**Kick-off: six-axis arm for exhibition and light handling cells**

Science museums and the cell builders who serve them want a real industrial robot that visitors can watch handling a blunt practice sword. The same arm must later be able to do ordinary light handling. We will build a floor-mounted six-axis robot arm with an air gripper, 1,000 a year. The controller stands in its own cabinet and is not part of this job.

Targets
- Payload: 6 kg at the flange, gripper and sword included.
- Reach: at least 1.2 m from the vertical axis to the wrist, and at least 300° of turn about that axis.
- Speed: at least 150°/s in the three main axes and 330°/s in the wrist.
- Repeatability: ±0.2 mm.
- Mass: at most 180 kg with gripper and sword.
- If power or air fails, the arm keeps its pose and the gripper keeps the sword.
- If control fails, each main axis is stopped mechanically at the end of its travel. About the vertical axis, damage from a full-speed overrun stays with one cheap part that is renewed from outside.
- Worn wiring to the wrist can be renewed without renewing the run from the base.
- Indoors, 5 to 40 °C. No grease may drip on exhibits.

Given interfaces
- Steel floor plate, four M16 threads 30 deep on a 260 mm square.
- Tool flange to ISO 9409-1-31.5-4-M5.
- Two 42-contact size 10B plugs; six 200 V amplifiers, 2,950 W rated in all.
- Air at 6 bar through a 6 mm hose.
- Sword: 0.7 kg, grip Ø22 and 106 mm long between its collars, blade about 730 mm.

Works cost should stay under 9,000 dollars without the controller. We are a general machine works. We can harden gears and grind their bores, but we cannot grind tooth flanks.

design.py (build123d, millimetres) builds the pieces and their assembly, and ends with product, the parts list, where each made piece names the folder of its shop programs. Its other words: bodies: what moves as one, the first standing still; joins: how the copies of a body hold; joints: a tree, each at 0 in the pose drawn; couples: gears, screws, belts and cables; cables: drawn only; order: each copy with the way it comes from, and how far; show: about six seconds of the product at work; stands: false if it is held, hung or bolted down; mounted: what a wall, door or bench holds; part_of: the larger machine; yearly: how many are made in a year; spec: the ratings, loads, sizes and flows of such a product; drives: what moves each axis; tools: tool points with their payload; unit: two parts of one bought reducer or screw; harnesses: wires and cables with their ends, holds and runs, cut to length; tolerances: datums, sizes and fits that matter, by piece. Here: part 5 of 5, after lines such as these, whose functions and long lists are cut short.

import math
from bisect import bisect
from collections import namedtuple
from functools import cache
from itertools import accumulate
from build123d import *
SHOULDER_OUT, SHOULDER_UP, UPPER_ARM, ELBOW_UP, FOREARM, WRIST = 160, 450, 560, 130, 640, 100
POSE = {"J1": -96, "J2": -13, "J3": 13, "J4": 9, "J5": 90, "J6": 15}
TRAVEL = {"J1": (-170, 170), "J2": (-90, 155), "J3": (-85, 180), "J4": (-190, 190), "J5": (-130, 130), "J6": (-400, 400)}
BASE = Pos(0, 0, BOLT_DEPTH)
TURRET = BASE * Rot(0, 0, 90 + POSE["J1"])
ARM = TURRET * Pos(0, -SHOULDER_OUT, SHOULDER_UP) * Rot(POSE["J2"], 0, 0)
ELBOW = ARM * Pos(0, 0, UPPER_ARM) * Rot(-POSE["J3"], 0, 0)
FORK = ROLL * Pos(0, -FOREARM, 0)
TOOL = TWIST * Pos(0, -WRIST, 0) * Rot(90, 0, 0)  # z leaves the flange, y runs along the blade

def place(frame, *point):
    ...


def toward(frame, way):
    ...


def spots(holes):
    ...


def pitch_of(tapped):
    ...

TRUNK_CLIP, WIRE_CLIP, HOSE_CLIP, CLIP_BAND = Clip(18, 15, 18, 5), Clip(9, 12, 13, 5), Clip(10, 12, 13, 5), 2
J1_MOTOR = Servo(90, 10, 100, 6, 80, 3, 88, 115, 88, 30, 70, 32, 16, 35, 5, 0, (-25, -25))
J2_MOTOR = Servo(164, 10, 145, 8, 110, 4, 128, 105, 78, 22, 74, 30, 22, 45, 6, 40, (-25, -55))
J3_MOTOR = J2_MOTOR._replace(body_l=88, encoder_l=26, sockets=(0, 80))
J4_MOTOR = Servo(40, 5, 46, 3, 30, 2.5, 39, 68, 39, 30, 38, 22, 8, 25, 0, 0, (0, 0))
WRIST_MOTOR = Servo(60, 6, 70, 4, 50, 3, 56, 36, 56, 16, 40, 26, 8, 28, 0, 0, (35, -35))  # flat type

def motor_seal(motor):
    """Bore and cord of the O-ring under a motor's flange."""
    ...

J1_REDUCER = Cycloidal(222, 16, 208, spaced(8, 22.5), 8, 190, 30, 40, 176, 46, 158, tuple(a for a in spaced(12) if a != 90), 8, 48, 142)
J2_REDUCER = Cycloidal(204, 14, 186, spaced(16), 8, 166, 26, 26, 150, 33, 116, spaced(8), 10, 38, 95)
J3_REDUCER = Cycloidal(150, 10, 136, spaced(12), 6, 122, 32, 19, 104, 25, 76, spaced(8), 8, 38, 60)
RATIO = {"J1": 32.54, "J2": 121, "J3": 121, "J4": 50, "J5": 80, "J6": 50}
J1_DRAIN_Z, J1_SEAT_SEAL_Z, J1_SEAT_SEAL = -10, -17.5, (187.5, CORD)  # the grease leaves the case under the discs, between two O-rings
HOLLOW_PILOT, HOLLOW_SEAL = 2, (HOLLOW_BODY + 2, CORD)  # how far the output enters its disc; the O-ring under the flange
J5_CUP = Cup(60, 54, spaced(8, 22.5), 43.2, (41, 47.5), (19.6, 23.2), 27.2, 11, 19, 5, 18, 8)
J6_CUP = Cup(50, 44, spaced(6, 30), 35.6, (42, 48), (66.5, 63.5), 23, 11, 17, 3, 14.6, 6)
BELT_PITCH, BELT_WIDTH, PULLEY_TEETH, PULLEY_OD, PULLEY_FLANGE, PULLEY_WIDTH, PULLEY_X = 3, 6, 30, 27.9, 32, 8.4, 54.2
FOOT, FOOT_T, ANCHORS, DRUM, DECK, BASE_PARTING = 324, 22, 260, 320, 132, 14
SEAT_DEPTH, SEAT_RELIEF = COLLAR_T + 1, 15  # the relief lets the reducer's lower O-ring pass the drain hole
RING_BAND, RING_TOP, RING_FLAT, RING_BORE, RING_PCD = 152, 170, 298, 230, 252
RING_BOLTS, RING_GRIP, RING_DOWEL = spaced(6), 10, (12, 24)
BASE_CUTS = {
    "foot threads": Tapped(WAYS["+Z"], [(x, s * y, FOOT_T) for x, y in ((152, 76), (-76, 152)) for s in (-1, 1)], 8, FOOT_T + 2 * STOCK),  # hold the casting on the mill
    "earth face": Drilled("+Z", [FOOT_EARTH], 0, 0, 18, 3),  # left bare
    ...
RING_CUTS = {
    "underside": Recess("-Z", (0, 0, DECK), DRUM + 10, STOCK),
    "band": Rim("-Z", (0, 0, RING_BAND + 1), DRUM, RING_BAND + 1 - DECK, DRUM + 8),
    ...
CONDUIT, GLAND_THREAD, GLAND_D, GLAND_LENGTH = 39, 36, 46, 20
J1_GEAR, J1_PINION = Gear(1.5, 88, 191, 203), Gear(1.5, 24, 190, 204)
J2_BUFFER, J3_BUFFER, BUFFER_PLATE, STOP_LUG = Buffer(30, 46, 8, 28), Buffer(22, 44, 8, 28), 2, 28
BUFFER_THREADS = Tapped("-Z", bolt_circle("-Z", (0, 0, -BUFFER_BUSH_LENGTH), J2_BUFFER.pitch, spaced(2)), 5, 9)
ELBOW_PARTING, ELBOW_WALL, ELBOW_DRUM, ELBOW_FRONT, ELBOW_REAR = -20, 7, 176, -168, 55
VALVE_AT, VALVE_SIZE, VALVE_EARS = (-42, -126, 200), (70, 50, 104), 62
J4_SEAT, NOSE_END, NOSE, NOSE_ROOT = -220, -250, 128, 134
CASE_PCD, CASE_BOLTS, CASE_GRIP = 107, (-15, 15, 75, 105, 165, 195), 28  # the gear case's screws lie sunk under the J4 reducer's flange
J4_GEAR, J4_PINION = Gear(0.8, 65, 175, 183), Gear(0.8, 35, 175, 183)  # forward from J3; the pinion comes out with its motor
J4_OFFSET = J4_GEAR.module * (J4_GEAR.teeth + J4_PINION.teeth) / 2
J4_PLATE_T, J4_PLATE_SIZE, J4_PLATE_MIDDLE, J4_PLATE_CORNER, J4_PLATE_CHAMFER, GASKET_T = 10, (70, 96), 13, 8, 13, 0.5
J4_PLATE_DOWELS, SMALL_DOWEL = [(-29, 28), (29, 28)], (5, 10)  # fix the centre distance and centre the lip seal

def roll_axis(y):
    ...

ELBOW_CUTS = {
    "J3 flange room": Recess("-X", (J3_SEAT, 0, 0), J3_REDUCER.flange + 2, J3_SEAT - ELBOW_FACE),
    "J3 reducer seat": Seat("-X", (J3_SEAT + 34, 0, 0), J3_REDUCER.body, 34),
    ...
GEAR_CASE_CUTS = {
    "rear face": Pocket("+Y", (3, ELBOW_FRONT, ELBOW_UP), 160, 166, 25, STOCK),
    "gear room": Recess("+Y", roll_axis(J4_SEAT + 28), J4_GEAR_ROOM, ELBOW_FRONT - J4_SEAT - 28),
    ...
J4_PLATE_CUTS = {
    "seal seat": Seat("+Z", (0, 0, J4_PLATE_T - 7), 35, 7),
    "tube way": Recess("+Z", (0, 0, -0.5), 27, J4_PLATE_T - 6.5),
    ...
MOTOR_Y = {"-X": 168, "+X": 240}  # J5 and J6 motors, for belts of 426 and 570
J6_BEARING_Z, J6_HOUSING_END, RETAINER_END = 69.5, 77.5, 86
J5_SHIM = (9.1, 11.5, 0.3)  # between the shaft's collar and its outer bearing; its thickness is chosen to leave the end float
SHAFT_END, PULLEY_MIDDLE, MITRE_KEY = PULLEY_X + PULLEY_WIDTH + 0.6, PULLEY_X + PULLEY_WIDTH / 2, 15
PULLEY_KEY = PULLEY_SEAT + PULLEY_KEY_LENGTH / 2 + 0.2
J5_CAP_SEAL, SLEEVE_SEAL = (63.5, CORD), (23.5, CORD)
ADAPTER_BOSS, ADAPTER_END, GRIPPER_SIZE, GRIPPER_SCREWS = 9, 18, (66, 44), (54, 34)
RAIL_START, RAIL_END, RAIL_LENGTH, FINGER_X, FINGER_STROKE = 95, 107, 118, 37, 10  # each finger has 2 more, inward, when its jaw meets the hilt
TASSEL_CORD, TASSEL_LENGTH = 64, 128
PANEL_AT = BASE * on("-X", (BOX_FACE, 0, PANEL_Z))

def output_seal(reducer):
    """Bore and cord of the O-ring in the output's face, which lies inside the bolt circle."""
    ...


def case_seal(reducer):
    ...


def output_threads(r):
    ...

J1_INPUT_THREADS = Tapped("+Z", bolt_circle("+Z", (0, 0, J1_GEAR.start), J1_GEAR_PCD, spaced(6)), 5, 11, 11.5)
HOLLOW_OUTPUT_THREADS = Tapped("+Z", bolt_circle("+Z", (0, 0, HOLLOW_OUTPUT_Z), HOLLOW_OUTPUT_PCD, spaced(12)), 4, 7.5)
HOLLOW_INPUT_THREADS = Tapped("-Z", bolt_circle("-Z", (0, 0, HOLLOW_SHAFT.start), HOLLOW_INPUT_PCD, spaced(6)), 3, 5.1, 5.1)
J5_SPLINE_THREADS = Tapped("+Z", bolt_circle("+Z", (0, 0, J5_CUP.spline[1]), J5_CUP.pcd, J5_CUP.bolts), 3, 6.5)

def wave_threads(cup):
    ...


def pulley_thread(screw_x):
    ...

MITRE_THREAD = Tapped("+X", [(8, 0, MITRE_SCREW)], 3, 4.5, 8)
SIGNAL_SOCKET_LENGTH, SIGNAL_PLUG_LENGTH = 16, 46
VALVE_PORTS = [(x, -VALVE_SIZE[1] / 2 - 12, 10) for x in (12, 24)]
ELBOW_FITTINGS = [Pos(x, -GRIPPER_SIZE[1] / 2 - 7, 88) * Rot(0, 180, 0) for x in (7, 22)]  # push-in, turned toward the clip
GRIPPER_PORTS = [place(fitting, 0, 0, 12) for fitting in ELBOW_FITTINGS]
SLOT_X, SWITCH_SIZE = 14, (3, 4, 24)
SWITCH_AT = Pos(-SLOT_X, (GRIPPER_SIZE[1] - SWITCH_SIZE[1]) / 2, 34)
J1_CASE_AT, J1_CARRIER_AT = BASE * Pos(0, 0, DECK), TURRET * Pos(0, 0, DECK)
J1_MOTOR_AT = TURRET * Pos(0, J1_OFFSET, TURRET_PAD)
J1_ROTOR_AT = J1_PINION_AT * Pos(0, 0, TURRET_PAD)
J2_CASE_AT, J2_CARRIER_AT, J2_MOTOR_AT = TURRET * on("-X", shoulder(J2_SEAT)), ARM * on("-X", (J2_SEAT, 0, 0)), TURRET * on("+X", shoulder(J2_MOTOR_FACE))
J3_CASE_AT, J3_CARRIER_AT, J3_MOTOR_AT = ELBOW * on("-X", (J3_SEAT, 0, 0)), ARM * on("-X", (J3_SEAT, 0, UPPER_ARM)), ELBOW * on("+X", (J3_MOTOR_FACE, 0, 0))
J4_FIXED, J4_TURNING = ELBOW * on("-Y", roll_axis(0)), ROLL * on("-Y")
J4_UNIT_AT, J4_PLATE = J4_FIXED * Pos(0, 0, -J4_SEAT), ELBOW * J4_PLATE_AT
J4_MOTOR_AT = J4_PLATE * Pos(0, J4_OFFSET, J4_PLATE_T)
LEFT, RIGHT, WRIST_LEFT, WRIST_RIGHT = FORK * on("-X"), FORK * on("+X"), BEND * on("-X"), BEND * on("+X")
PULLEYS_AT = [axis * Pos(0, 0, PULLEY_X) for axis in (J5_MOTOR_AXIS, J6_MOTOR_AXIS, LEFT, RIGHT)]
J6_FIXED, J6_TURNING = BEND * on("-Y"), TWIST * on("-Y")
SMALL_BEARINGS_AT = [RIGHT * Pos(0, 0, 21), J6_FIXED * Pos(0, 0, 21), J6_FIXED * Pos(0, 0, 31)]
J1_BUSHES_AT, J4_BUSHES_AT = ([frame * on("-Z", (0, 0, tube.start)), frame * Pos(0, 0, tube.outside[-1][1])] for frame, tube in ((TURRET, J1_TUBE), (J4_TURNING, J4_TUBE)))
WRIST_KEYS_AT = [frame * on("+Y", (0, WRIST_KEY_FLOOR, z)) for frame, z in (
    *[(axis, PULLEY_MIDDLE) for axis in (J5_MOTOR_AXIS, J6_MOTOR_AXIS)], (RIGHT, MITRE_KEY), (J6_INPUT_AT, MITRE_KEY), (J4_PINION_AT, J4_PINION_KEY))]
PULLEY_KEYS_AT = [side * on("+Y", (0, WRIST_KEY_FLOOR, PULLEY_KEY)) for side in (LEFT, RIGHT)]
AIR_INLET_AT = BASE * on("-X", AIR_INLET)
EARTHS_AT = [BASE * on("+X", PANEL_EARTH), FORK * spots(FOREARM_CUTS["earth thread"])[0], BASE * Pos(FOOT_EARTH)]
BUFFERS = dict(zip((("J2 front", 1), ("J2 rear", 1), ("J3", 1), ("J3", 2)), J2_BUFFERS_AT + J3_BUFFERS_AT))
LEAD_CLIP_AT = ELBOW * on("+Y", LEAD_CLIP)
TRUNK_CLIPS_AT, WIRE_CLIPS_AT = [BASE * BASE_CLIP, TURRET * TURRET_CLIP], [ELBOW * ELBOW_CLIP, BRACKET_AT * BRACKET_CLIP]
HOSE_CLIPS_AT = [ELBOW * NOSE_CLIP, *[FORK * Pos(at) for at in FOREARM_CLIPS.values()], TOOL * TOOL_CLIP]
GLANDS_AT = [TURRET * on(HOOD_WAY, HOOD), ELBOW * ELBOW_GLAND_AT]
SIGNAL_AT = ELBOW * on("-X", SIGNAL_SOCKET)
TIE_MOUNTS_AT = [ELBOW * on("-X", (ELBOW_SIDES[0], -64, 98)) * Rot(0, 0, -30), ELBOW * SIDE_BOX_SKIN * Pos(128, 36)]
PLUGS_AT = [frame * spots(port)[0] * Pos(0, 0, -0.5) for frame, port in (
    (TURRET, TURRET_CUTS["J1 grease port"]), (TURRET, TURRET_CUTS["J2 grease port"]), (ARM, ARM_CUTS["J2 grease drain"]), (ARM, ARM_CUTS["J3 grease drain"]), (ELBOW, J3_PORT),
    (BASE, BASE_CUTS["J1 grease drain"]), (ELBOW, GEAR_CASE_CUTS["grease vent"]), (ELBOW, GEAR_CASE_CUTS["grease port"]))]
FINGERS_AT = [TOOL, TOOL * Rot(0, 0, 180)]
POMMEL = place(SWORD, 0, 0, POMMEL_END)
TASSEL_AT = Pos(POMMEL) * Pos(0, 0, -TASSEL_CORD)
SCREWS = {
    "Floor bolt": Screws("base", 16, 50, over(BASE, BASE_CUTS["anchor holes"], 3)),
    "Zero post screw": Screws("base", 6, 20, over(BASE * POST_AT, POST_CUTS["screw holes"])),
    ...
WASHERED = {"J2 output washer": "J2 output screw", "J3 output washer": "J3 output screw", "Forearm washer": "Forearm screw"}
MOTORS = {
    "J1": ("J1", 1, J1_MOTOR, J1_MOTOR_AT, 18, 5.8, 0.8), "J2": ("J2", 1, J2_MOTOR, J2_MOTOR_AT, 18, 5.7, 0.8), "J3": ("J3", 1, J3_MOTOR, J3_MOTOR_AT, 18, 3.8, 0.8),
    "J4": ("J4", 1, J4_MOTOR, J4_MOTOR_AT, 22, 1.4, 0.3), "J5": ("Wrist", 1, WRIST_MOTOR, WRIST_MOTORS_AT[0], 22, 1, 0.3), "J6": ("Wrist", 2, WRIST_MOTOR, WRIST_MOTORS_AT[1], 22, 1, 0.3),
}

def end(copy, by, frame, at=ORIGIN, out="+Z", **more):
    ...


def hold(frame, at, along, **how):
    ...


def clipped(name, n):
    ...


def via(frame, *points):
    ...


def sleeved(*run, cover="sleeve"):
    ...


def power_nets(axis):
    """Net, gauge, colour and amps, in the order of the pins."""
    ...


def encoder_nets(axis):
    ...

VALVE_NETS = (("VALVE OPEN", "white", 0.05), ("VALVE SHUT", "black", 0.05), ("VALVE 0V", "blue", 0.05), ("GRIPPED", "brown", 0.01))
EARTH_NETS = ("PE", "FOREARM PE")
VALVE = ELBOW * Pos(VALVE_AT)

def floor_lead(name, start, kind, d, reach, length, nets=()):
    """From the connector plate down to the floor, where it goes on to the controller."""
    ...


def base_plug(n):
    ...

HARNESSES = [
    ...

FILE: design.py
    {"name": "Gripper hoses", "after": "Gripper switch-1",
     "ends": {**{f"valve {n}": end("Gripper valve-1", "fitting", VALVE, port, "-Y") for n, port in zip("AB", VALVE_PORTS)},
              **{f"gripper {n}": end("Gripper-1", "fitting", TOOL, port, toward(ELBOW_FITTINGS[0], "+Z")) for n, port in zip("AB", GRIPPER_PORTS)},
              "input": end("Gripper valve-1", "M8 3", VALVE, (VALVE_SIZE[0] / 2 - 1, 10, 30), "+X", row=toward(VALVE, "+Y")),
              "switch": end("Gripper switch-1", "lead", TOOL * SWITCH_AT, (0, SWITCH_SIZE[1] / 2, 1), (0, 0.8, -0.6))},
     "holds": {**{name: clipped("Hose clip", n) for n, name in enumerate(("nose", "forearm", "fork", "tool"), 1)},
               "side": hold(TOOL, (-GRIPPER_SIZE[0] / 2 - 2, 0, 14), "-Y", by="tape", on="Tool adapter-1")},
     "runs": [*[[f"valve {n}", 48, "nose"] for n in "AB"], ["gripper A", 39, "tool"], ["gripper B", 33, "tool"],
              ["input", 160, *via(ELBOW, (48, -132, 230), (24, -162, 224), (-16, -178, 214)), "nose"],
              ["switch", 65, *via(TOOL, (-27, 30, 26)), "side"], ["side", 145, *via(TOOL, (-36, -24, 16), (-26, -34, 38), (-10, -38, 64), (14, -38, 66)), "tool"],
              # long enough to wrap round the forearm at either end of J4, and round the wrist at either end of J6
              sleeved("nose", 310, *via(ELBOW, (-28, -245, 230), (-36, -300, 290), (-44, -355, 225)), "forearm", cover="spiral"),
              sleeved("forearm", 121, "fork", cover="spiral"),
              sleeved("fork", 612, *via(FORK, (-82, 64, 29), (-135, 48, -24), (-166, 88, -80), (-140, 150, -110), (-68, 174, -102), (-6, 134, -78), (24, 64, -84)), "tool", cover="spiral")],
     "cables": [*[{"kind": "black PU hose", "d": 4, "from": f"valve {n}", "to": f"gripper {n}"} for n in "AB"],
                {"kind": "grey 2x0.14 robot cable", "d": 2.4, "from": "input", "to": "switch",
                 "cores": [[net, str(at), str(k), *rest] for k, (at, (net, *rest)) in enumerate(zip((3, 1), VALVE_NETS[2:]), 1)]}]},
    # The braids of both cables are clamped in their hoods' glands.
    floor_lead("Motor cable", base_plug(1), "38x0.75 screened robot cable", 18, (98, 125), 196,
               [(net, *rest) for axis in MOTORS for net, _, *rest in power_nets(axis)] + [(net, "green-yellow 1.5 mm2", 0) for net in EARTH_NETS]),
    floor_lead("Encoder cable", base_plug(2), "17x2x0.25 screened twisted pair cable", 12, (104, 145), 212, [net for axis in MOTORS for net in encoder_nets(axis)] + list(VALVE_NETS)),
    {"name": "Earth lead",
     "ends": {"foot": end("Foot earth screw-1", "ring M8", EARTHS_AT[2], out="-Y", row=[0, 0, 1]), "floor": {"by": "open", "at": place(BASE, -260, -190, 3.5), "out": [1, 0, 0]}},
     "runs": [["foot", 190, "floor"]], "wires": [[EARTH_NETS[0], "foot.1", "floor.1", "6 mm2 flex green-yellow", 0]]},
    floor_lead("Air line", end("Air inlet-1", "fitting", AIR_INLET_AT, (0, 0, 16)), "black PU hose", 6, (232, 175), 348),
]

# ---------------------------------------------------------------- the product
IVORY, GREY, BLACK = "#dedcca paint", "#77787c paint", "#15161a paint"
# The foundry delivers the aluminium castings heat treated to T6.
CASTING, ALUMINIUM, STEEL, GEAR_STEEL, SHEET = "aluminium A356", "aluminium 6061-T6", "steel C45", "case-hardening steel 16MnCr5", "steel DC01"
MADE = {
    "Base": ("cast iron", GREY), "Base ring": ("cast iron", "#b9b9b6 paint"), "Zero post": ("mild steel S235", "blackened steel"),
    "Connector plate": ("mild steel S235", GREY), "Base floor": (SHEET, "zinc steel"), "Clip bracket": ("structural steel S355", "zinc steel"),
    "J1 stop pin": ("structural steel S355", "blackened steel"), "Hose bracket": ("structural steel S355", "zinc steel"), "J1 guard tube": (ALUMINIUM, "aluminium"), "J4 gasket": ("card", "card"),
    "J1 centre gear": (GEAR_STEEL, "steel"), "J1 pinion": (GEAR_STEEL, "steel"), "J1 cable tube": (ALUMINIUM, "aluminium"),
    "Turret": ("ductile iron", IVORY), "Battery board": ("FR4", "green plastic"), "Battery lid": (SHEET, IVORY),
    "Upper arm": (CASTING, IVORY), "Arm cover": (SHEET, IVORY), "Elbow housing": (CASTING, IVORY), "Side lid": (SHEET, IVORY), "Rear cover": ("PC-ABS V0", "#dedcca plastic"),
    "J4 gear case": (CASTING, IVORY), "J4 motor plate": (ALUMINIUM, "aluminium"), "J4 gear": (GEAR_STEEL, "steel"), "J4 pinion": (GEAR_STEEL, "steel"),
    "J4 output disc": (STEEL, "blackened steel"), "J4 cable tube": (STEEL, "steel"),
    "Forearm": (CASTING, IVORY), "Wrist motor plate": ("mild steel S235", "zinc steel"), "Fork cover": ("PC-ABS V0", "#dedcca plastic"),
    "Wrist body": (CASTING, IVORY), "J5 hub": (STEEL, "steel"), "J5 clamp ring": (STEEL, "steel"), "J5 shaft": (STEEL, "steel"), "J5 cap": (ALUMINIUM, "aluminium"),
    "Cross sleeve": (STEEL, "steel"), "Support cap": (ALUMINIUM, "aluminium"), "Cross shaft": (STEEL, "steel"), "J6 cartridge": (ALUMINIUM, "aluminium"),
    "J6 shaft": (STEEL, "steel"), "J6 housing": (ALUMINIUM, IVORY), "J6 cup seat": (STEEL, "steel"), "J6 retainer": (ALUMINIUM, "black anodised aluminium"),
    "Tool flange": ("stainless steel 303", "stainless steel"), "Tool adapter": (ALUMINIUM, "aluminium"), "Jaw": (ALUMINIUM, "aluminium"),
}


def threads(*features):
    return [{"male": False, "d": f.m, "pitch": pitch_of(f), "from": place(at, 0, 0, 0), "to": place(at, 0, 0, -f.depth)} for f in features for at in spots(f)]


def axial_thread(male, d, pitch, start, end):
    return [{"male": male, "d": d, "pitch": pitch, "from": [0, 0, start], "to": [0, 0, end]}]


def bought(name, material, finish, grams, **more):
    return {"bought": name, "material": material, "finish": finish, "grams": grams, **more}


def servo(prefix, rating, motor, grams):
    name = f"AC servo motor 200 V {rating}, with 24 V holding brake and 17-bit absolute encoder"
    end = {"threads": axial_thread(False, 6, 1, -motor.shaft_l, 19 - motor.shaft_l)} if motor.key else {}
    return {f"{prefix} motor": bought(name, "aluminium", BLACK, round(0.58 * grams)), f"{prefix} rotor": bought(name, "steel", "steel", round(0.24 * grams), **end),
            f"{prefix} brake": bought(name, "steel", "#26282d paint", round(0.14 * grams)), f"{prefix} encoder": bought(name, "PBT-GF30", "black plastic", round(0.04 * grams))}


def cycloidal(axis, name, reducer, case, carrier, gear, **more):
    return {f"{axis} reducer case": bought(name, "alloy steel", "blackened steel", case),
            f"{axis} reducer carrier": bought(name, "alloy steel", "blackened steel", carrier, threads=threads(output_threads(reducer))),
            f"{axis} reducer input": bought(name, "alloy steel", "steel", gear, **more),
            f"{axis} output O-ring": {"bought": "ORING %gx%g" % output_seal(reducer)}, f"{axis} case O-ring": {"bought": "ORING %gx%g" % case_seal(reducer)}}


def stop_buffer(axis, buffer, urethane, steel, finish, fixing="holes", **more):
    name = f"stop buffer pad {buffer.length} x {buffer.width} x {buffer.height}, urethane 95 Shore A bonded on a steel plate with two {fixing}"
    return {f"{axis} buffer": bought(name, "TPU", finish, urethane), f"{axis} buffer core": bought(name, "steel", "blackened steel", steel, **more)}


def bearing(prefix, name, grams=0):
    return {f"{prefix} {ring}": bought(name, "bearing steel", "steel", round(share * grams)) if grams else {"bought": name} for ring, share in (("inner", 0.35), ("outer", 0.65))}


J4_UNIT = "strain wave reducer, hollow unit 25, 50 to 1, 39 N m, bore 29"
J5_SET = "strain wave reducer, cup component set 17 with tapped spline and boss for M5, 80 to 1, 22 N m"
J6_SET = "strain wave reducer, cup component set 14 with solid hub, 50 to 1, 5.4 N m"
AIR_GRIPPER = "pneumatic parallel gripper, double-acting cylinder 32 bore, 24 stroke, spring closed, 190 N at 6 bar, screwed on from the finger side"
BLUNT_SWORD = "blunt practice sword"
PAINTED_OVER = ("Side lid screw", "Arm cover screw")
BOUGHT = {
    **servo("J1", "1 kW, 3.2 N m, to 5000 rpm, oil seal", J1_MOTOR, 5100), **servo("J2", "1 kW, 4.8 N m, to 4000 rpm, finned, oil seal", J2_MOTOR, 7800),
    **servo("J3", "600 W, 2.9 N m, to 4000 rpm, finned, oil seal", J3_MOTOR, 6200),
    **servo("J4", "150 W, 0.48 N m, to 6000 rpm, keyed, oil seal", J4_MOTOR, 850), **servo("Wrist", "100 W, 0.32 N m, to 6000 rpm, flat, keyed", WRIST_MOTOR, 900),
    **cycloidal("J1", "hollow cycloidal reducer 50, 32.54 to 1, 490 N m, with angular contact main bearings", J1_REDUCER, 3100, 10500, 1000, threads=threads(J1_INPUT_THREADS)),
    **cycloidal("J2", "cycloidal reducer 60, 121 to 1, 600 N m, with angular contact main bearings", J2_REDUCER, 3000, 7200, 230),
    **cycloidal("J3", "cycloidal reducer 20, 121 to 1, 167 N m, with angular contact main bearings", J3_REDUCER, 1500, 3200, 230),
    "J4 reducer housing": bought(J4_UNIT, "alloy steel", "grey steel", 1428),

    "J4 reducer output": bought(J4_UNIT, "bearing steel", "bright steel", 420, threads=threads(HOLLOW_OUTPUT_THREADS)),
    "J4 reducer input": bought(J4_UNIT, "alloy steel", "bright steel", 200, threads=threads(HOLLOW_INPUT_THREADS)),
    "J5 circular spline": bought(J5_SET, "cast iron", "grey steel", 75, threads=threads(J5_SPLINE_THREADS)),
    "J5 flexspline": bought(J5_SET, "alloy steel", "bright steel", 30),
    "J5 wave generator": bought(J5_SET, "bearing steel", "bright steel", 45, threads=threads(*wave_threads(J5_CUP))),
    "J6 circular spline": bought(J6_SET, "cast iron", "grey steel", 45),
    "J6 flexspline": bought(J6_SET, "alloy steel", "bright steel", 18),
    "J6 wave generator": bought(J6_SET, "bearing steel", "bright steel", 27, threads=threads(*wave_threads(J6_CUP))),
    **bearing("Centre bearing", "thin section bearing 60 x 78 x 10, radial, 11.4 kN", 105), **bearing("J5 bearing", "crossed roller bearing 50 x 66 x 8, sealed", 80),
    **bearing("J6 bearing", "crossed roller bearing 25 x 41 x 8, sealed", 50),
    **bearing("Pilot bearing", "BEARING 685"), **bearing("Shaft bearing", "deep groove ball bearing 688-2RS, 8 x 16 x 5, with contact seals", 4), **bearing("Support bearing", "BEARING 6805"),
    **bearing("Cap bearing", "deep groove ball bearing 618/9, 9 x 17 x 4, open", 3.4), **bearing("Cross bearing", "deep groove ball bearing 6800-2RS, 10 x 19 x 5, with contact seals", 5.4),
    **{name: bought(f"timing pulley HTD 3M, 30 teeth, 6 mm belt, bore 8, keyway, without hub, {form}", "aluminium 6061", "aluminium", grams, threads=threads(pulley_thread(screw_x)))
       for name, form, screw_x, grams in (("Pulley", "two flanges", PULLEY_MIDDLE, 13), ("Wrist pulley", "one flange, counterbored", PULLEY_KEY, 11))},
    "Wrist key": bought("round-ended shaft key 3 x 3 x 8", "steel", "steel", 0.5),
    "Pulley key": bought("round-ended shaft key 3 x 3 x 6", "steel", "steel", 0.4),
    **{f"{axis} belt": bought(f"timing belt round-tooth 3 mm, 6 wide, endless, {2 * MOTOR_Y[side] + PULLEY_TEETH * BELT_PITCH} long", "rubber", "black rubber", 8, flexible=True)
       for axis, side in (("J5", "-X"), ("J6", "+X"))},
    "Mitre gear": bought("mitre bevel gear, module 1, 20 teeth, hardened, bore 8, keyway", "steel", "steel", 15, threads=threads(MITRE_THREAD)),
    "Mitre shim": bought("shim ring 8 x 10.5 x 1", "steel", "steel", 0.3),
    "Support shim": bought("bearing shim ring 31 x 36.8 x 0.3", "steel", "steel", 0.7),
    "Centre shim": bought("bearing shim ring 72 x 77.8 x 0.5", "steel", "steel", 2.7),
    "J5 shim": bought("bearing shim ring %g x %g x %g" % J5_SHIM, "steel", "steel", 0.1),
    **{f"{name} O-ring": {"bought": "ORING %gx%g" % size} for name, size in (
        ("J1 seat", J1_SEAT_SEAL), ("J4 case", HOLLOW_SEAL), ("J4 motor", motor_seal(J4_MOTOR)), ("J5 cap", J5_CAP_SEAL), ("Sleeve", SLEEVE_SEAL))},
    **{name: {"bought": f"ISO7089 M{SCREWS[screw].m}", "finish": "blackened steel"} for name, screw in WASHERED.items()},
    **{f"{name} dowel": {"bought": "ISO2338 %gx%g" % size} for name, size in (("Ring", RING_DOWEL), ("Plate", SMALL_DOWEL), ("Gripper", SMALL_DOWEL))},
    **{f"{name} shaft seal": bought("rotary shaft seal 9 x 13 x 3, single lip, nbr", "rubber NBR", "black rubber", 0.3) for name in ("Cross", "J5")},
    "J1 cable bush": bought("push-in cable protection bush for a 40 mm bore", "PA6", "black plastic", 4),
    "J4 cable bush": bought("push-in cable protection bush for a 21 mm bore", "PA6", "black plastic", 2),
    "J1 motor O-ring": {"bought": "ORING %gx%g" % motor_seal(J1_MOTOR)}, "Motor O-ring": {"bought": "ORING %gx%g" % motor_seal(J2_MOTOR)},
    "Pinion key": bought("round-ended motor shaft key 5 x 5 x 25", "steel", "steel", 5),
    "Input key": bought("round-ended motor shaft key 6 x 6 x 25", "steel", "steel", 7),
    "Pinion washer": bought("shaft end washer 6.6 x 24 x 4, hardened", "steel", "blackened steel", 13),
    "Floor washer": {"bought": "ISO7089 M16"}, "Dowel": {"bought": "ISO2338 6x16"}, "Flange dowel": {"bought": "ISO2338 5x10"}, "Tube O-ring": {"bought": "ORING 45x2"},
    "J4 lip seal": bought("rotary shaft seal 25 x 35 x 7, type A, nbr", "rubber NBR", "black rubber", 6),
    "J6 lip seal": bought("rotary shaft seal 30 x 40 x 7, type A, nbr", "rubber NBR", "black rubber", 7),
    "Grease plug": bought("taper screw plug DIN906 M10x1", "steel", "blackened steel", 4, threads=axial_thread(True, 10, 1, 0, -8)),
    **stop_buffer("J2 front", J2_BUFFER, 10, 30, "#d2ccb6 plastic", "tapped bushes M5", threads=threads(BUFFER_THREADS)),
    **stop_buffer("J2 rear", J2_BUFFER, 9, 21, "#d2ccb6 plastic"), **stop_buffer("J3", J3_BUFFER, 6, 14, "black rubber"),
    "J1 stop sleeve": bought("buffer sleeve 20 x 40 x 28, urethane 95 Shore A", "TPU", "black rubber", 32),
    "Base socket": bought("heavy-duty bulkhead socket, size 10B, 42 crimp contacts, 250 V 10 A, with latches", "aluminium", "#d9d2c0 paint", 190),
    "Base plug": bought("heavy-duty hood plug, size 10B, 42 crimp contacts, 250 V 10 A, with gland", "aluminium", "#d9d2c0 paint", 260),
    "Air inlet": bought("push-in bulkhead union M14x1, 6 mm tube, 10 bar", "brass", "black plastic", 22, threads=axial_thread(True, 14, 1, 0, -16)),
    "Air inlet nut": bought("hex lock nut M14x1", "brass", "nickel", 4, threads=axial_thread(False, 14, 1, 0, 4)),
    "Conduit gland": bought("conduit gland M36 x 1.5 for 39 mm corrugated conduit", "PA6", "black plastic", 25, threads=axial_thread(True, GLAND_THREAD, 1.5, 0, -12)),
    "Signal socket": bought("circular connector M12 A, 4 pins, front-mounting panel socket with four AWG24 leads, 250 V, 4 A", "brass", "nickel", 25,
                            threads=axial_thread(True, 16, 1.5, 0, -12) + axial_thread(False, 12, 1, SIGNAL_SOCKET_LENGTH, SIGNAL_SOCKET_LENGTH - 9)),
    "Signal plug": bought("circular cable plug M12 A, 4 pins, with conduit end, 250 V, 4 A", "zinc", "dark grey paint", 40, threads=axial_thread(True, 12, 1, 0, -8)),
    "Conduit clip": bought("cushioned loop clip for 39 mm, 15 wide, M6", "steel", "zinc steel", 24),
    "Lead clip": bought("cushioned loop clip for 8 mm, 12 wide, M5", "steel", "zinc steel", 5),
    **{name: bought(f"cushioned loop clip for {clip.d} mm, {clip.width} wide, M{clip.screw}", "steel", "zinc steel", grams)
       for name, clip, grams in (("Trunk clip", TRUNK_CLIP, 12), ("Wire clip", WIRE_CLIP, 5), ("Hose clip", HOSE_CLIP, 6))},
    "Tie mount": bought("self-adhesive cable tie mount 19 x 19", "PA6", "white plastic", 1),
    "Gripper valve": bought("pneumatic solenoid valve 5/2, 24 V DC 1 W, two coils, boxed, with push-in fittings and an M8 input", "aluminium", "#b4b4b0 paint", 380),
    "Gripper": bought(AIR_GRIPPER, "aluminium", "aluminium", 650),
    "Gripper finger": bought(AIR_GRIPPER, "steel", "steel", 110),
    "Gripper switch": bought("reed switch for a 3 mm cylinder slot, 24 V 50 mA, with clamp screw and lead", "PA6", "grey plastic", 0.5),
    "Sword hilt": bought(BLUNT_SWORD, "beech", "dark grey paint", 110, prop=True),
    "Sword guard": bought(BLUNT_SWORD, "brass", "bronze", 180, prop=True),
    "Sword blade": bought(BLUNT_SWORD, "stainless steel", "chrome", 420, prop=True),
    "Tassel": bought("silk tassel", "fabric", "#d0101c paint", 15, prop=True),
    **{name: {"bought": f"{s.standard} M{s.m}x{s.length}", "finish": IVORY if name in PAINTED_OVER else "zinc steel" if "earth" in name else "blackened steel"}
       for name, s in SCREWS.items()},
}
BOUGHT["Floor bolt"]["hosted"] = True


def first(*names):
    return [f"{name}-1" for name in names]


def copies(name, *numbers):
    return [f"{name}-{n}" for n in numbers or range(1, len(SCREWS[WASHERED.get(name, name)].places) + 1)]


def stator(prefix, n=1):
    return [f"{prefix} {part}-{n}" for part in ("motor", "brake", "encoder")]


def rings(prefix, n=1):
    return [f"{prefix} bearing inner-{n}", f"{prefix} bearing outer-{n}"]


def buffer_parts(axis, n):
    return [f"{axis} buffer-{n}", f"{axis} buffer core-{n}"]


BODIES = {
    "base": first("Base", "Base ring", "J1 reducer case"),
    "turret": first("Turret", "J1 reducer carrier", "J1 output O-ring", "J1 cable tube", "Battery board", "Battery lid", "J2 reducer case", "J2 case O-ring", "Conduit gland",
                    "J1 motor O-ring", "Motor O-ring", "Centre shim", "J1 guard tube")
    + stator("J1") + stator("J2") + copies("Centre bearing outer", 1, 2) + copies("Tube O-ring", 1, 2)
    + copies("Grease plug", 1, 2) + copies("J1 cable bush", 1, 2) + ["Trunk clip-2"],
    "arm": first("Upper arm", "Arm cover", "J2 reducer carrier", "J2 output O-ring", "J3 reducer carrier", "J3 output O-ring", "Conduit clip") + copies("Grease plug", 3, 4)
    + [part for buffer in BUFFERS for part in buffer_parts(*buffer)],
    "elbow": first("Elbow housing", "J3 reducer case", "J3 case O-ring", "Side lid", "Signal socket", "Signal plug", "Lead clip", "Rear cover",
                   "Gripper valve", "J4 gear case", "J4 reducer housing", "J4 motor plate", "J4 lip seal", "J4 gasket", "J4 case O-ring", "J4 motor O-ring")
    + stator("J3") + stator("J4") + copies("Dowel", 1, 2) + copies("Plate dowel", 1, 2) + copies("Grease plug", 5, 7, 8)
    + ["Motor O-ring-2", "Tie mount-1", "Tie mount-2", "Conduit gland-2", "Wire clip-1", "Hose clip-1"],
    "forearm": first("Forearm", "J4 reducer output", "J4 output disc", "J4 cable tube", "J5 belt", "J6 belt", "J5 bearing outer", "J5 circular spline", "J5 cap",
                     "Cap bearing outer", "J5 shaft seal", "Support bearing outer", "Support shim", "Support cap", "J5 cap O-ring") + copies("J4 cable bush", 1, 2)
    + stator("Wrist", 1) + stator("Wrist", 2) + copies("Wrist motor plate", 1, 2) + copies("Fork cover", 1, 2) + ["Dowel-3", "Clip bracket-1", "Wire clip-2"] + copies("Hose clip", 2, 3),
    "wrist": first("Wrist body", "J5 hub", "J5 bearing inner", "J5 flexspline", "J5 clamp ring", "Pilot bearing outer", "Cross sleeve", "Support bearing inner", "J6 cartridge",
                   "J6 circular spline", "J6 housing", "J6 bearing outer", "J6 retainer", "J6 lip seal", "Sleeve O-ring", "Cross shaft seal", "Cross bearing outer")
    + copies("Shaft bearing outer", 1, 2, 3),
    # The sword lies in the jaws' vees, between its collars, and would drop if they opened; it is listed with the flange
    "flange": first("Tool flange", "J6 flexspline", "J6 cup seat", "J6 bearing inner", "Flange dowel", "Tool adapter", "Gripper", "Sword hilt", "Sword guard", "Sword blade")
    + copies("Gripper dowel", 1, 2) + ["Gripper switch-1", "Hose bracket-1", "Hose clip-4"],
    "right finger": ["Gripper finger-1", "Jaw-1"],
    "left finger": ["Gripper finger-2", "Jaw-2"],
    "tassel": ["Tassel-1"],
    "J1 input": first("J1 reducer input", "J1 centre gear") + copies("Centre bearing inner", 1, 2),
    "J1 rotor": first("J1 rotor", "Pinion key", "J1 pinion", "Pinion washer"),
    "J2 rotor": first("J2 rotor", "J2 reducer input", "Input key"),
    "J3 rotor": first("J3 rotor", "J3 reducer input") + ["Input key-2"],
    "J4 input": first("J4 reducer input", "J4 gear"),
    "J4 rotor": first("J4 rotor", "J4 pinion") + ["Wrist key-5"],
    "J5 input": first("J5 shaft", "J5 wave generator", "J5 shim", "Pilot bearing inner", "Cap bearing inner", "Wrist pulley", "Pulley key"),
    "J5 rotor": ["Wrist rotor-1", "Pulley-1", "Wrist key-1"],
    "J6 input": first("J6 shaft", "J6 wave generator") + copies("Shaft bearing inner", 2, 3) + ["Mitre gear-2", "Mitre shim-2", "Wrist key-4"],
    "cross shaft": first("Cross shaft", "Mitre gear", "Mitre shim", "Shaft bearing inner", "Cross bearing inner") + ["Wrist key-3", "Wrist pulley-2", "Pulley key-2"],
    "J6 rotor": ["Wrist rotor-2", "Pulley-2", "Wrist key-2"],
}
for _name in [*SCREWS, *WASHERED]:
    BODIES[SCREWS[WASHERED.get(_name, _name)].body] += copies(_name)

# Dowels (m6), cable bushes, the stop's sleeve and the lip seals' rubber jackets are drawn at their nominal sizes, without the oversize that they are sold with
PRESSED = [
    ("Centre bearing inner-1", "J1 reducer input-1"), ("Centre bearing inner-2", "J1 reducer input-1"), ("Dowel-3", "J4 output disc-1"),
    *[(f"{name}-{n}", f"{seat}-1") for name, seat in (("Dowel", "Elbow housing"), ("Ring dowel", "Base"), ("Plate dowel", "J4 gear case"), ("Gripper dowel", "Tool adapter"),
                                                      ("J1 cable bush", "J1 cable tube"), ("J4 cable bush", "J4 cable tube")) for n in (1, 2)],
    ("Flange dowel-1", "Tool flange-1"), ("J4 cable tube-1", "J4 output disc-1"), ("J4 lip seal-1", "J4 motor plate-1"), ("J6 lip seal-1", "J6 retainer-1"),
    ("Cross shaft seal-1", "Cross sleeve-1"), ("J5 bearing inner-1", "J5 hub-1"), ("Pilot bearing outer-1", "J5 hub-1"), ("Cap bearing inner-1", "J5 shaft-1"),
    ("Shaft bearing inner-1", "Cross shaft-1"), ("Cross bearing inner-1", "Cross shaft-1"), ("Shaft bearing inner-2", "J6 shaft-1"), ("Shaft bearing inner-3", "J6 shaft-1"),
    ("J5 shaft seal-1", "J5 cap-1"), ("Support bearing outer-1", "Support cap-1"), ("J6 bearing inner-1", "Tool flange-1"), ("J1 stop sleeve-1", "J1 stop pin-1"),
]


def hinge(name, parent, child, frame, way="+Z"):
    joint = {"name": name, "type": "hinge", "on": parent, "moves": child, "at": place(frame, 0, 0, 0), "axis": toward(frame, way)}
    return joint | ({"range": [end - POSE[name] for end in TRAVEL[name]]} if name in TRAVEL else {})


def put(names, frame=None, way="+Z", travel=120):
    step = {"put": [names] if isinstance(names, str) else names}
    return step | ({"from": toward(frame, way), "travel": travel} if frame is not None else {})


def fasten(*names):
    return [put(copies(piece), SCREWS[name].places[0], "+Z", SCREWS[name].length + 5)
            for name in names for piece in [*(washer for washer, screw in WASHERED.items() if screw == name), name]]


def each(name):
    return [put(f"{name}-{n}", at, travel=20) for n, at in enumerate(SCREWS[name].places, 1)]


def lay_key(n):
    return put(f"Wrist key-{n}", WRIST_KEYS_AT[n - 1], travel=60)


def sideways(name, frame, holes, lift, spread):
    """Each copy is brought in toward the axis, and then goes into its hole."""
    return [{"put": [f"{name}-{n}"], "path": [toward(frame, (0, 0, lift)), toward(frame, (spread * x, spread * y, 0))]} for n, (x, y, _) in enumerate(holes.points, 1)]


def group(name, *steps):
    return {"group": name, "steps": list(steps)}


def main_drive(axis, n, case_at, motor_at):
    """The reducer goes in from one side of its wall, the motor with its input gear from the other."""
    return [
        group(f"{axis} reducer", put(first(f"{axis} reducer case", f"{axis} reducer carrier")), put(f"{axis} case O-ring-1", case_at, "-Z"), put(f"{axis} output O-ring-1", case_at)),
        put(f"@{axis} reducer", case_at, travel=200), *fasten(f"{axis} case screw"),
        group(f"{axis} motor", put(stator(axis) + first(f"{axis} rotor")), put(f"Input key-{n}", motor_at, "+X"), put(f"{axis} reducer input-1", motor_at, "-Z"), *fasten(f"{axis} input screw")),
        put(f"Motor O-ring-{n}", motor_at, travel=260), put(f"@{axis} motor", motor_at, travel=260), *fasten(f"{axis} motor screw"),
    ]


def belt_drive(axis, n, side):
    return [
        group(f"{axis} motor", put(f"Wrist motor plate-{n}"), put(stator("Wrist", n) + [f"Wrist rotor-{n}"], side, "-Z"), *fasten(f"{axis} motor screw"),
              lay_key(n), put(f"Pulley-{n}", side), *fasten(f"{axis} motor pulley screw")),
        put(f"@{axis} motor", side), *fasten(f"{axis} plate screw"), put(f"Pulley key-{n}", PULLEY_KEYS_AT[n - 1], travel=60),
        put(f"Wrist pulley-{n}", side), *fasten(f"{axis} pulley screw"),
        # With the plate slid forward, the belt is hooked round the motor's pulley and pushed onto the open end of the other, then tensioned
        {"put": first(f"{axis} belt"), "in_place": "wound"},
    ]


ORDER = [
    put("Base-1"), put(copies("Ring dowel", 1, 2), BASE), put("Base ring-1", BASE), *fasten("Ring screw", "Foot earth screw"), put("Grease plug-6", PLUGS_AT[5]),
    put("Zero post-1", BASE), *fasten("Zero post screw", "Box screw"),
    group("J1 reducer", put(first("J1 reducer case", "J1 reducer carrier")), put("J1 case O-ring-1", BASE, "-Z"), put("J1 seat O-ring-1", BASE, "-Z"),
          put("J1 output O-ring-1", BASE)),
    put("@J1 reducer", BASE), *fasten("J1 case screw"),
    group("centre gear", put("J1 reducer input-1"), put("J1 centre gear-1", BASE), *fasten("J1 gear screw"), put(rings("Centre", 1), BASE, "-Z"), put(rings("Centre", 2), BASE)),
    put("@centre gear", BASE), put("Centre shim-1", BASE),
    put("Turret-1", BASE), *fasten("J1 output screw"), put("J1 stop pin-1", BASE), *fasten("Stop pin screw"), put("J1 stop sleeve-1", BASE),
    group("J1 tube", put("J1 cable tube-1"), put("Tube O-ring-1", BASE), put("Tube O-ring-2", BASE), *[put(f"J1 cable bush-{n}", at) for n, at in enumerate(J1_BUSHES_AT, 1)]),
    put("@J1 tube", BASE, "-Z", 250), *fasten("J1 tube screw"),
    {"put": ["J1 guard tube-1"], "path": [[0, 0, 24], toward(TURRET, (0, 300, 0))]}, *fasten("J1 guard screw"), put(copies("Grease plug", 1, 2), BASE, travel=400),
    group("J1 motor", put(stator("J1") + ["J1 rotor-1"]), put("Pinion key-1", J1_ROTOR_AT, "+X"), put("J1 pinion-1", BASE, "-Z"), put("Pinion washer-1", BASE, "-Z"), *fasten("J1 pinion screw")),
    put("J1 motor O-ring-1", BASE, travel=400), put("@J1 motor", BASE, travel=400), *fasten("J1 motor screw"),
    *main_drive("J2", 1, J2_CASE_AT, J2_MOTOR_AT),
    put("Battery board-1", TURRET, "-X"), *fasten("Board screw"), put("Conduit gland-1", GLANDS_AT[0]),
    group("arm", put("Upper arm-1"), *[put(buffer_parts(*buffer), at) for buffer, at in BUFFERS.items()], *each("J2 buffer screw"), *each("J3 buffer screw")),
    put("@arm", ARM, "-X", 150), *fasten("J2 output screw"),
    group("elbow", put("Elbow housing-1"), *main_drive("J3", 2, J3_CASE_AT, J3_MOTOR_AT), put("Grease plug-5", PLUGS_AT[4]), put(copies("Dowel", 1, 2), J4_FIXED),
          group("J4 drive", put("J4 gear case-1"), put(copies("Plate dowel", 1, 2), J4_PLATE), put("Grease plug-7", PLUGS_AT[6]), put("Grease plug-8", PLUGS_AT[7]),
                put("J4 gasket-1", J4_PLATE),
                group("J4 motor", put("J4 motor plate-1"), put(first("J4 lip seal", "J4 motor O-ring"), J4_PLATE), put(stator("J4") + ["J4 rotor-1"], J4_PLATE),
                      *fasten("J4 motor screw"), lay_key(5), put("J4 pinion-1", J4_FIXED), *fasten("J4 pinion screw")),
                put("@J4 motor", J4_PLATE), *fasten("J4 plate screw")),
          put("@J4 drive", J4_FIXED, travel=220), *fasten("Gear case screw"),
          group("J4 reducer", put(first("J4 reducer housing", "J4 reducer output", "J4 reducer input")), put("J4 case O-ring-1", J4_FIXED, "-Z"),
                put("J4 gear-1", J4_FIXED, "-Z"), *fasten("J4 gear screw")),
          put("@J4 reducer", J4_FIXED), *fasten("J4 unit screw"),
          group("J4 output", put("J4 output disc-1"), put("J4 cable tube-1", J4_FIXED), put(["Dowel-3", "J4 cable bush-2"], J4_FIXED)),
          put("@J4 output", J4_FIXED), *fasten("J4 output screw"), put("Clip bracket-1", J4_FIXED), *fasten("Forearm bracket screw"),
          put("J4 cable bush-1", J4_PLATE, travel=240), put("Wire clip-2", WIRE_CLIPS_AT[1]), *fasten("Bracket clip screw"),
          {"put": ["Conduit gland-2"], "path": [toward(GLANDS_AT[1], (0, 0, 14)), toward(ELBOW, (-120, 0, 0))]},
          put("Signal socket-1", SIGNAL_AT), put("Side lid-1", SIGNAL_AT), *fasten("Side lid screw")),
    put("@elbow", ARM, "+X", 200), *fasten("J3 output screw"), put(copies("Grease plug", 3, 4), ARM, "-X"),
    put("Forearm-1", J4_FIXED), *fasten("Forearm screw", "Forearm earth screw"),
    group("wrist", put("Wrist body-1"),
          group("J6 input", put("J6 cartridge-1"),
                group("J6 shaft", put("J6 shaft-1"), put(rings("Shaft", 3), J6_FIXED, "-Z"), put("J6 wave generator-1", J6_FIXED), *each("J6 wave screw")),
                put("@J6 shaft", J6_FIXED), put(rings("Shaft", 2), J6_FIXED, "-Z"), put("Mitre shim-2", J6_FIXED, "-Z"), lay_key(4),
                put("Mitre gear-2", J6_FIXED, "-Z"), *fasten("J6 mitre screw")),
          put("@J6 input", J6_FIXED), put("J6 circular spline-1", J6_FIXED), *fasten("J6 spline screw"), put("J6 housing-1", J6_FIXED),
          group("J6 output", put("J6 retainer-1"), put("J6 lip seal-1", J6_FIXED),
                group("tool flange", put("Tool flange-1"), put("Flange dowel-1", TOOL)), put("@tool flange", J6_FIXED), put(rings("J6"), J6_FIXED, "-Z"),
                put("J6 cup seat-1", J6_FIXED, "-Z"), put("J6 flexspline-1", J6_FIXED, "-Z"), *fasten("J6 cup screw")),
          put("@J6 output", J6_FIXED), *fasten("J6 housing screw", "J6 grease screw", "Wrist grease screw", "Wrist vent screw", "J5 outlet screw", "J6 outlet screw")),
    put("@wrist", FORK, "-Y", 150),
    group("cross drive", put("Cross sleeve-1"), put("Sleeve O-ring-1", LEFT), put("Cross shaft seal-1", RIGHT),
          group("cross shaft", put("Cross shaft-1"), put(rings("Cross"), LEFT)), put("@cross shaft", RIGHT), put(rings("Shaft", 1), LEFT),
          put("Mitre shim-1", LEFT), lay_key(3), put("Mitre gear-1", LEFT), *fasten("Cross mitre screw")),
    put("@cross drive", RIGHT), *fasten("Sleeve screw"),
    group("support", put("Support cap-1"), put("Support shim-1", LEFT), put(rings("Support"), LEFT)), put("@support", RIGHT), *fasten("Support cap screw"),
    put("J5 hub-1", LEFT), *fasten("J5 hub screw"), put(rings("J5"), LEFT), put(rings("Pilot"), LEFT), put("J5 flexspline-1", LEFT),
    put("J5 clamp ring-1", LEFT), *fasten("J5 cup screw"),
    group("J5 shaft", put("J5 shaft-1"), put("J5 wave generator-1", RIGHT), *each("J5 wave screw"), put("J5 shim-1", LEFT), put(rings("Cap"), LEFT)),
    put("@J5 shaft", LEFT),
    group("J5 cap", put("J5 cap-1"), put(first("J5 shaft seal", "J5 cap O-ring", "J5 circular spline"), RIGHT), *fasten("J5 spline screw", "J5 grease screw")),
    put("@J5 cap", LEFT), *fasten("J5 cap screw"), *belt_drive("J5", 1, LEFT), *belt_drive("J6", 2, RIGHT),
    group("connector plate", put("Connector plate-1"), put(copies("Base socket", 1, 2), PANEL_AT), *fasten("Socket screw"), put("Air inlet-1", PANEL_AT),
          put("Air inlet nut-1", PANEL_AT, "-Z"), *fasten("Plate earth screw")),
    put("@connector plate", PANEL_AT), *fasten("Connector plate screw"),
    {"put": ["Trunk clip-1"], "path": [toward(TRUNK_CLIPS_AT[0], way) for way in ((40, 0, 0), (0, 0, 120))]}, *fasten("Base clip screw"),
    put("Trunk clip-2", TRUNK_CLIPS_AT[1]), *fasten("Turret clip screw"), put("Base floor-1", BASE, "-Z"), *fasten("Base floor screw"),
    put("Conduit clip-1", ARM, "-X"), *fasten("Conduit clip screw"), put(first("Lead clip", "Wire clip"), LEAD_CLIP_AT), *fasten("Lead clip screw"),
    put("Gripper valve-1", ELBOW), *fasten("Valve screw"),
    put("Battery lid-1", TURRET, "-X"), *fasten("Upper lid screw", "Lower lid screw"), put("Arm cover-1", ARM, "-X"), *fasten("Arm cover screw"),
    put("Rear cover-1", ELBOW, "+Y"), *fasten("Rear cover screw"),
    put("Fork cover-1", LEFT), *fasten("J5 cover screw"), put("Fork cover-2", RIGHT), *fasten("J6 cover screw"),
    put("Tie mount-1", TIE_MOUNTS_AT[0], travel=300), put("Tie mount-2", TIE_MOUNTS_AT[1]),
    put("Tool adapter-1", TOOL), *fasten("Adapter screw"), put(copies("Gripper dowel", 1, 2), TOOL),
    put(["Gripper-1"] + copies("Gripper finger", 1, 2), TOOL), put(copies("Gripper screw"), TOOL),
    put("Hose bracket-1", TOOL, "-Y"), *fasten("Hose bracket screw"), put("Gripper switch-1", TOOL, "+Y"),
    *[put(f"Hose clip-{n}", at) for n, at in enumerate(HOSE_CLIPS_AT, 1)], *fasten("Nose clip screw", "Forearm clip screw", "Tool clip screw"),
    put("Jaw-1", TOOL), *fasten("Right jaw screw"), put(first("Sword hilt", "Sword guard", "Sword blade"), TOOL, "-X"),
    {"put": ["Jaw-2"], "path": [toward(TOOL, (1 - FINGER_STROKE, 0, 0)), toward(TOOL, (0, 0, 120))], "aside": {"Gripper finger-2": toward(TOOL, (0.5 - FINGER_STROKE, 0, 0))}},
    *fasten("Left jaw screw"), put("Tassel-1", BASE, "-Y", 400),
    put("Signal plug-1", SIGNAL_AT), put(copies("Base plug", 1, 2), PANEL_AT),
    *sideways("Floor washer", BASE, BASE_CUTS["anchor holes"], 10, 1), *sideways("Floor bolt", BASE, BASE_CUTS["anchor holes"], 55, 1),
]


def located(datums, *holes):
    """Dowel holes that are reamed in one set-up with their datums."""
    return {"general": "ISO 2768-mK", "datums": datums, "features": [{"at": place(at, 0, 0, -3), "size": "H7", "position": DOWEL_POSITION} for pair in holes for at in spots(pair)]}


DOWEL_POSITION = 0.02
TOLERANCES = {
    "Base": located([(0, -RING_PCD / 2, DECK), (0, 0, DECK - SEAT_DEPTH + 5)], BASE_CUTS["ring dowels"]),
    "Base ring": located([(0, -RING_PCD / 2, DECK)], RING_CUTS["dowels"]),
    "Elbow housing": located([(0, ELBOW_FRONT, ELBOW_UP - CASE_PCD / 2)], ELBOW_CUTS["gear case dowels"]),
    "J4 gear case": located([(0, ELBOW_FRONT, ELBOW_UP - CASE_PCD / 2), roll_axis(J4_SEAT + 15)], GEAR_CASE_CUTS["dowels"], GEAR_CASE_CUTS["plate dowels"]),
    "J4 motor plate": located([(0, -J4_OFFSET / 2, 0), (0, 0, J4_PLATE_T - 3)], J4_PLATE_CUTS["dowels"]),
}

product = {
    "name": "Six-axis arm, 6 kg, with air gripper and sword",
    "yearly": 1000,
    "pieces": {**{name: {"folder": name.lower().replace(" ", "_"), "material": material, "finish": finish} for name, (material, finish) in MADE.items()}, **BOUGHT},
    "bodies": BODIES,
    "joins": [[a, b, "press"] for a, b in PRESSED] + [[f"Tie mount-{n}", "Elbow housing-1", "glue"] for n in (1, 2)] + [["Gripper switch-1", "Gripper-1", "clamp"]]
    + [[*buffer_parts(*buffer), "glue"] for buffer in BUFFERS]  # bonded by their maker
    + [[f"Base plug-{n}", f"Base socket-{n}", "snap"] for n in (1, 2)],  # lever latches, drawn shut
    "joints": [
        hinge("J1", "base", "turret", J1_CARRIER_AT), hinge("J2", "turret", "arm", J2_CARRIER_AT, "-Z"), hinge("J3", "arm", "elbow", J3_CASE_AT),
        hinge("J4", "elbow", "forearm", J4_UNIT_AT, "-Z"), hinge("J5", "forearm", "wrist", RIGHT), hinge("J6", "wrist", "flange", J6_FIXED * Pos(0, 0, J6_HOUSING_END)),
        hinge("J1 input", "turret", "J1 input", TURRET * Pos(0, 0, J1_GEAR.start)), hinge("J1 rotor", "turret", "J1 rotor", J1_MOTOR_AT),
        hinge("J2 rotor", "turret", "J2 rotor", J2_MOTOR_AT), hinge("J3 rotor", "elbow", "J3 rotor", J3_MOTOR_AT),
        hinge("J4 input", "elbow", "J4 input", J4_UNIT_AT, "-Z"), hinge("J4 rotor", "elbow", "J4 rotor", J4_MOTOR_AT),
        hinge("J5 input", "forearm", "J5 input", PULLEYS_AT[2], "-Z"), hinge("J5 rotor", "forearm", "J5 rotor", PULLEYS_AT[0], "-Z"),
        hinge("J6 input", "wrist", "J6 input", SMALL_BEARINGS_AT[1]), hinge("cross shaft", "wrist", "cross shaft", SMALL_BEARINGS_AT[0]),
        hinge("J6 rotor", "forearm", "J6 rotor", PULLEYS_AT[1]),
        *[{"name": name, "type": "slide", "on": "flange", "moves": name, "at": place(at, FINGER_X, 0, RAIL_START + 5), "axis": toward(at, "+X"), "range": [0, FINGER_STROKE]}
          for name, at in zip(("right finger", "left finger"), FINGERS_AT)],
        # The tassel hangs on a cord of fixed length, which can only go slack
        {"name": "tassel", "type": "cord", "on": "flange", "moves": "tassel", "at": POMMEL, "axis": [0, 0, -1], "range": [-TASSEL_CORD / 2, 0]},
    ],

    "couples": [
        {"follows": "J1 input", "drive": "J1", "ratio": -RATIO["J1"], "between": ["J1 reducer input-1", "J1 reducer carrier-1"], "unit": True},
        {"follows": "J1 rotor", "drive": "J1 input", "ratio": -J1_GEAR.teeth / J1_PINION.teeth, "between": ["J1 pinion-1", "J1 centre gear-1"]},
        {"follows": "J2 rotor", "drive": "J2", "ratio": RATIO["J2"], "between": ["J2 reducer input-1", "J2 reducer carrier-1"], "unit": True},
        {"follows": "J3 rotor", "drive": "J3", "ratio": RATIO["J3"], "between": ["J3 reducer input-1", "J3 reducer carrier-1"], "unit": True},
        {"follows": "J4 input", "drive": "J4", "ratio": -RATIO["J4"], "between": ["J4 reducer input-1", "J4 reducer output-1"], "unit": True},
        {"follows": "J4 rotor", "drive": "J4 input", "ratio": -J4_GEAR.teeth / J4_PINION.teeth, "between": ["J4 pinion-1", "J4 gear-1"]},
        {"follows": "J5 input", "drive": "J5", "ratio": -RATIO["J5"], "between": ["J5 wave generator-1", "J5 flexspline-1"], "unit": True},
        {"follows": "J5 rotor", "drive": "J5 input", "between": ["Pulley-1", "Wrist pulley-1"], "belt": "J5 belt-1"},
        {"follows": "J6 input", "drive": "J6", "ratio": -RATIO["J6"], "between": ["J6 wave generator-1", "J6 flexspline-1"], "unit": True},
        {"follows": "cross shaft", "drive": "J6 input", "ratio": -1, "between": ["Mitre gear-1", "Mitre gear-2"]},
        # Bending J5 also turns this pulley by the same angle, which the controller allows for; the couple leaves that out
        {"follows": "J6 rotor", "drive": "cross shaft", "between": ["Pulley-2", "Wrist pulley-2"], "belt": "J6 belt-1"},
    ],
    "drives": [
        {"joint": "J1", "by": ["J1 motor-1", "J1 rotor-1"], "rated": 300, "peak": 900, "speed": 170, "brake": True},
        {"joint": "J2", "by": ["J2 motor-1", "J2 rotor-1"], "rated": 460, "peak": 1380, "speed": 190, "brake": True},
        {"joint": "J3", "by": ["J3 motor-1", "J3 rotor-1"], "rated": 167, "peak": 412, "speed": 190, "brake": True},
        {"joint": "J4", "by": ["J4 motor-1", "J4 rotor-1"], "rated": 24, "peak": 72, "speed": 370, "brake": True},
        {"joint": "J5", "by": ["Wrist motor-1", "Wrist rotor-1"], "rated": 17, "peak": 43, "speed": 375, "brake": True},
        {"joint": "J6", "by": ["Wrist motor-2", "Wrist rotor-2"], "rated": 5.4, "peak": 18, "speed": 600, "brake": True, "with": "J5"},
        # One piston moves both fingers alike; each is listed with a drive
        {"joint": "right finger", "by": ["Gripper-1", "Gripper finger-1"], "rated": 160, "peak": 190, "speed": 60},
        {"joint": "left finger", "by": ["Gripper-1", "Gripper finger-2"], "rated": 160, "peak": 190, "speed": 60},
    ],
    # The rated 6 kg at the flange include gripper and sword.
    "tools": [{"on": "Tool flange-1", "at": place(TOOL, 0, 0, 0), "payload_kg": 6}],
    "cables": [{"d": 2, "finish": "#d0101c paint", "through": [["flange", POMMEL, [0, 0, -1]], ["tassel", place(TASSEL_AT, 0, 0, 0), [0, 0, -1]]]}],
    "harnesses": HARNESSES,
    "order": ORDER,
    "tolerances": TOLERANCES,
    "show": [
        {"move": {"J1": 50, "J2": -12, "J3": 25, "J4": -50, "J5": -45, "J6": -15}, "seconds": 1.3},
        {"move": {"J1": -45, "J2": 45, "J3": 20, "J4": -95, "J5": -20, "J6": 40}, "seconds": 1.2},
        {"move": {"J1": 20, "J2": 20, "J3": 30, "J4": 0, "J5": -135, "J6": -15}, "seconds": 1.2},
        {"move": {"J1": 20, "J2": 25, "J3": 25, "J4": 0, "J5": -90, "J6": 345}, "seconds": 1.3},
        {"move": {"J1": 0, "J2": 0, "J3": 0, "J4": 0, "J5": 0, "J6": 360}, "seconds": 1.2},
    ],
    "stands": False,
    "part_of": "robot cell, with its tapped floor plate and its controller",
    "mounted": ["Base-1"] + copies("Floor bolt"),
    "spec": {"grams": 163000, "volts": 200, "watts": 2950,
             "flows": [{"of": "air", "bar": 6, "in": place(AIR_INLET_AT, 0, 0, 0), "out": place(TOOL, *GRIPPER_PORTS[0]), "bore": 2.5}],
             "mates": [["Tool flange-1", "PCD 31.5"], ["Base-1", "holes 260"]]},
}
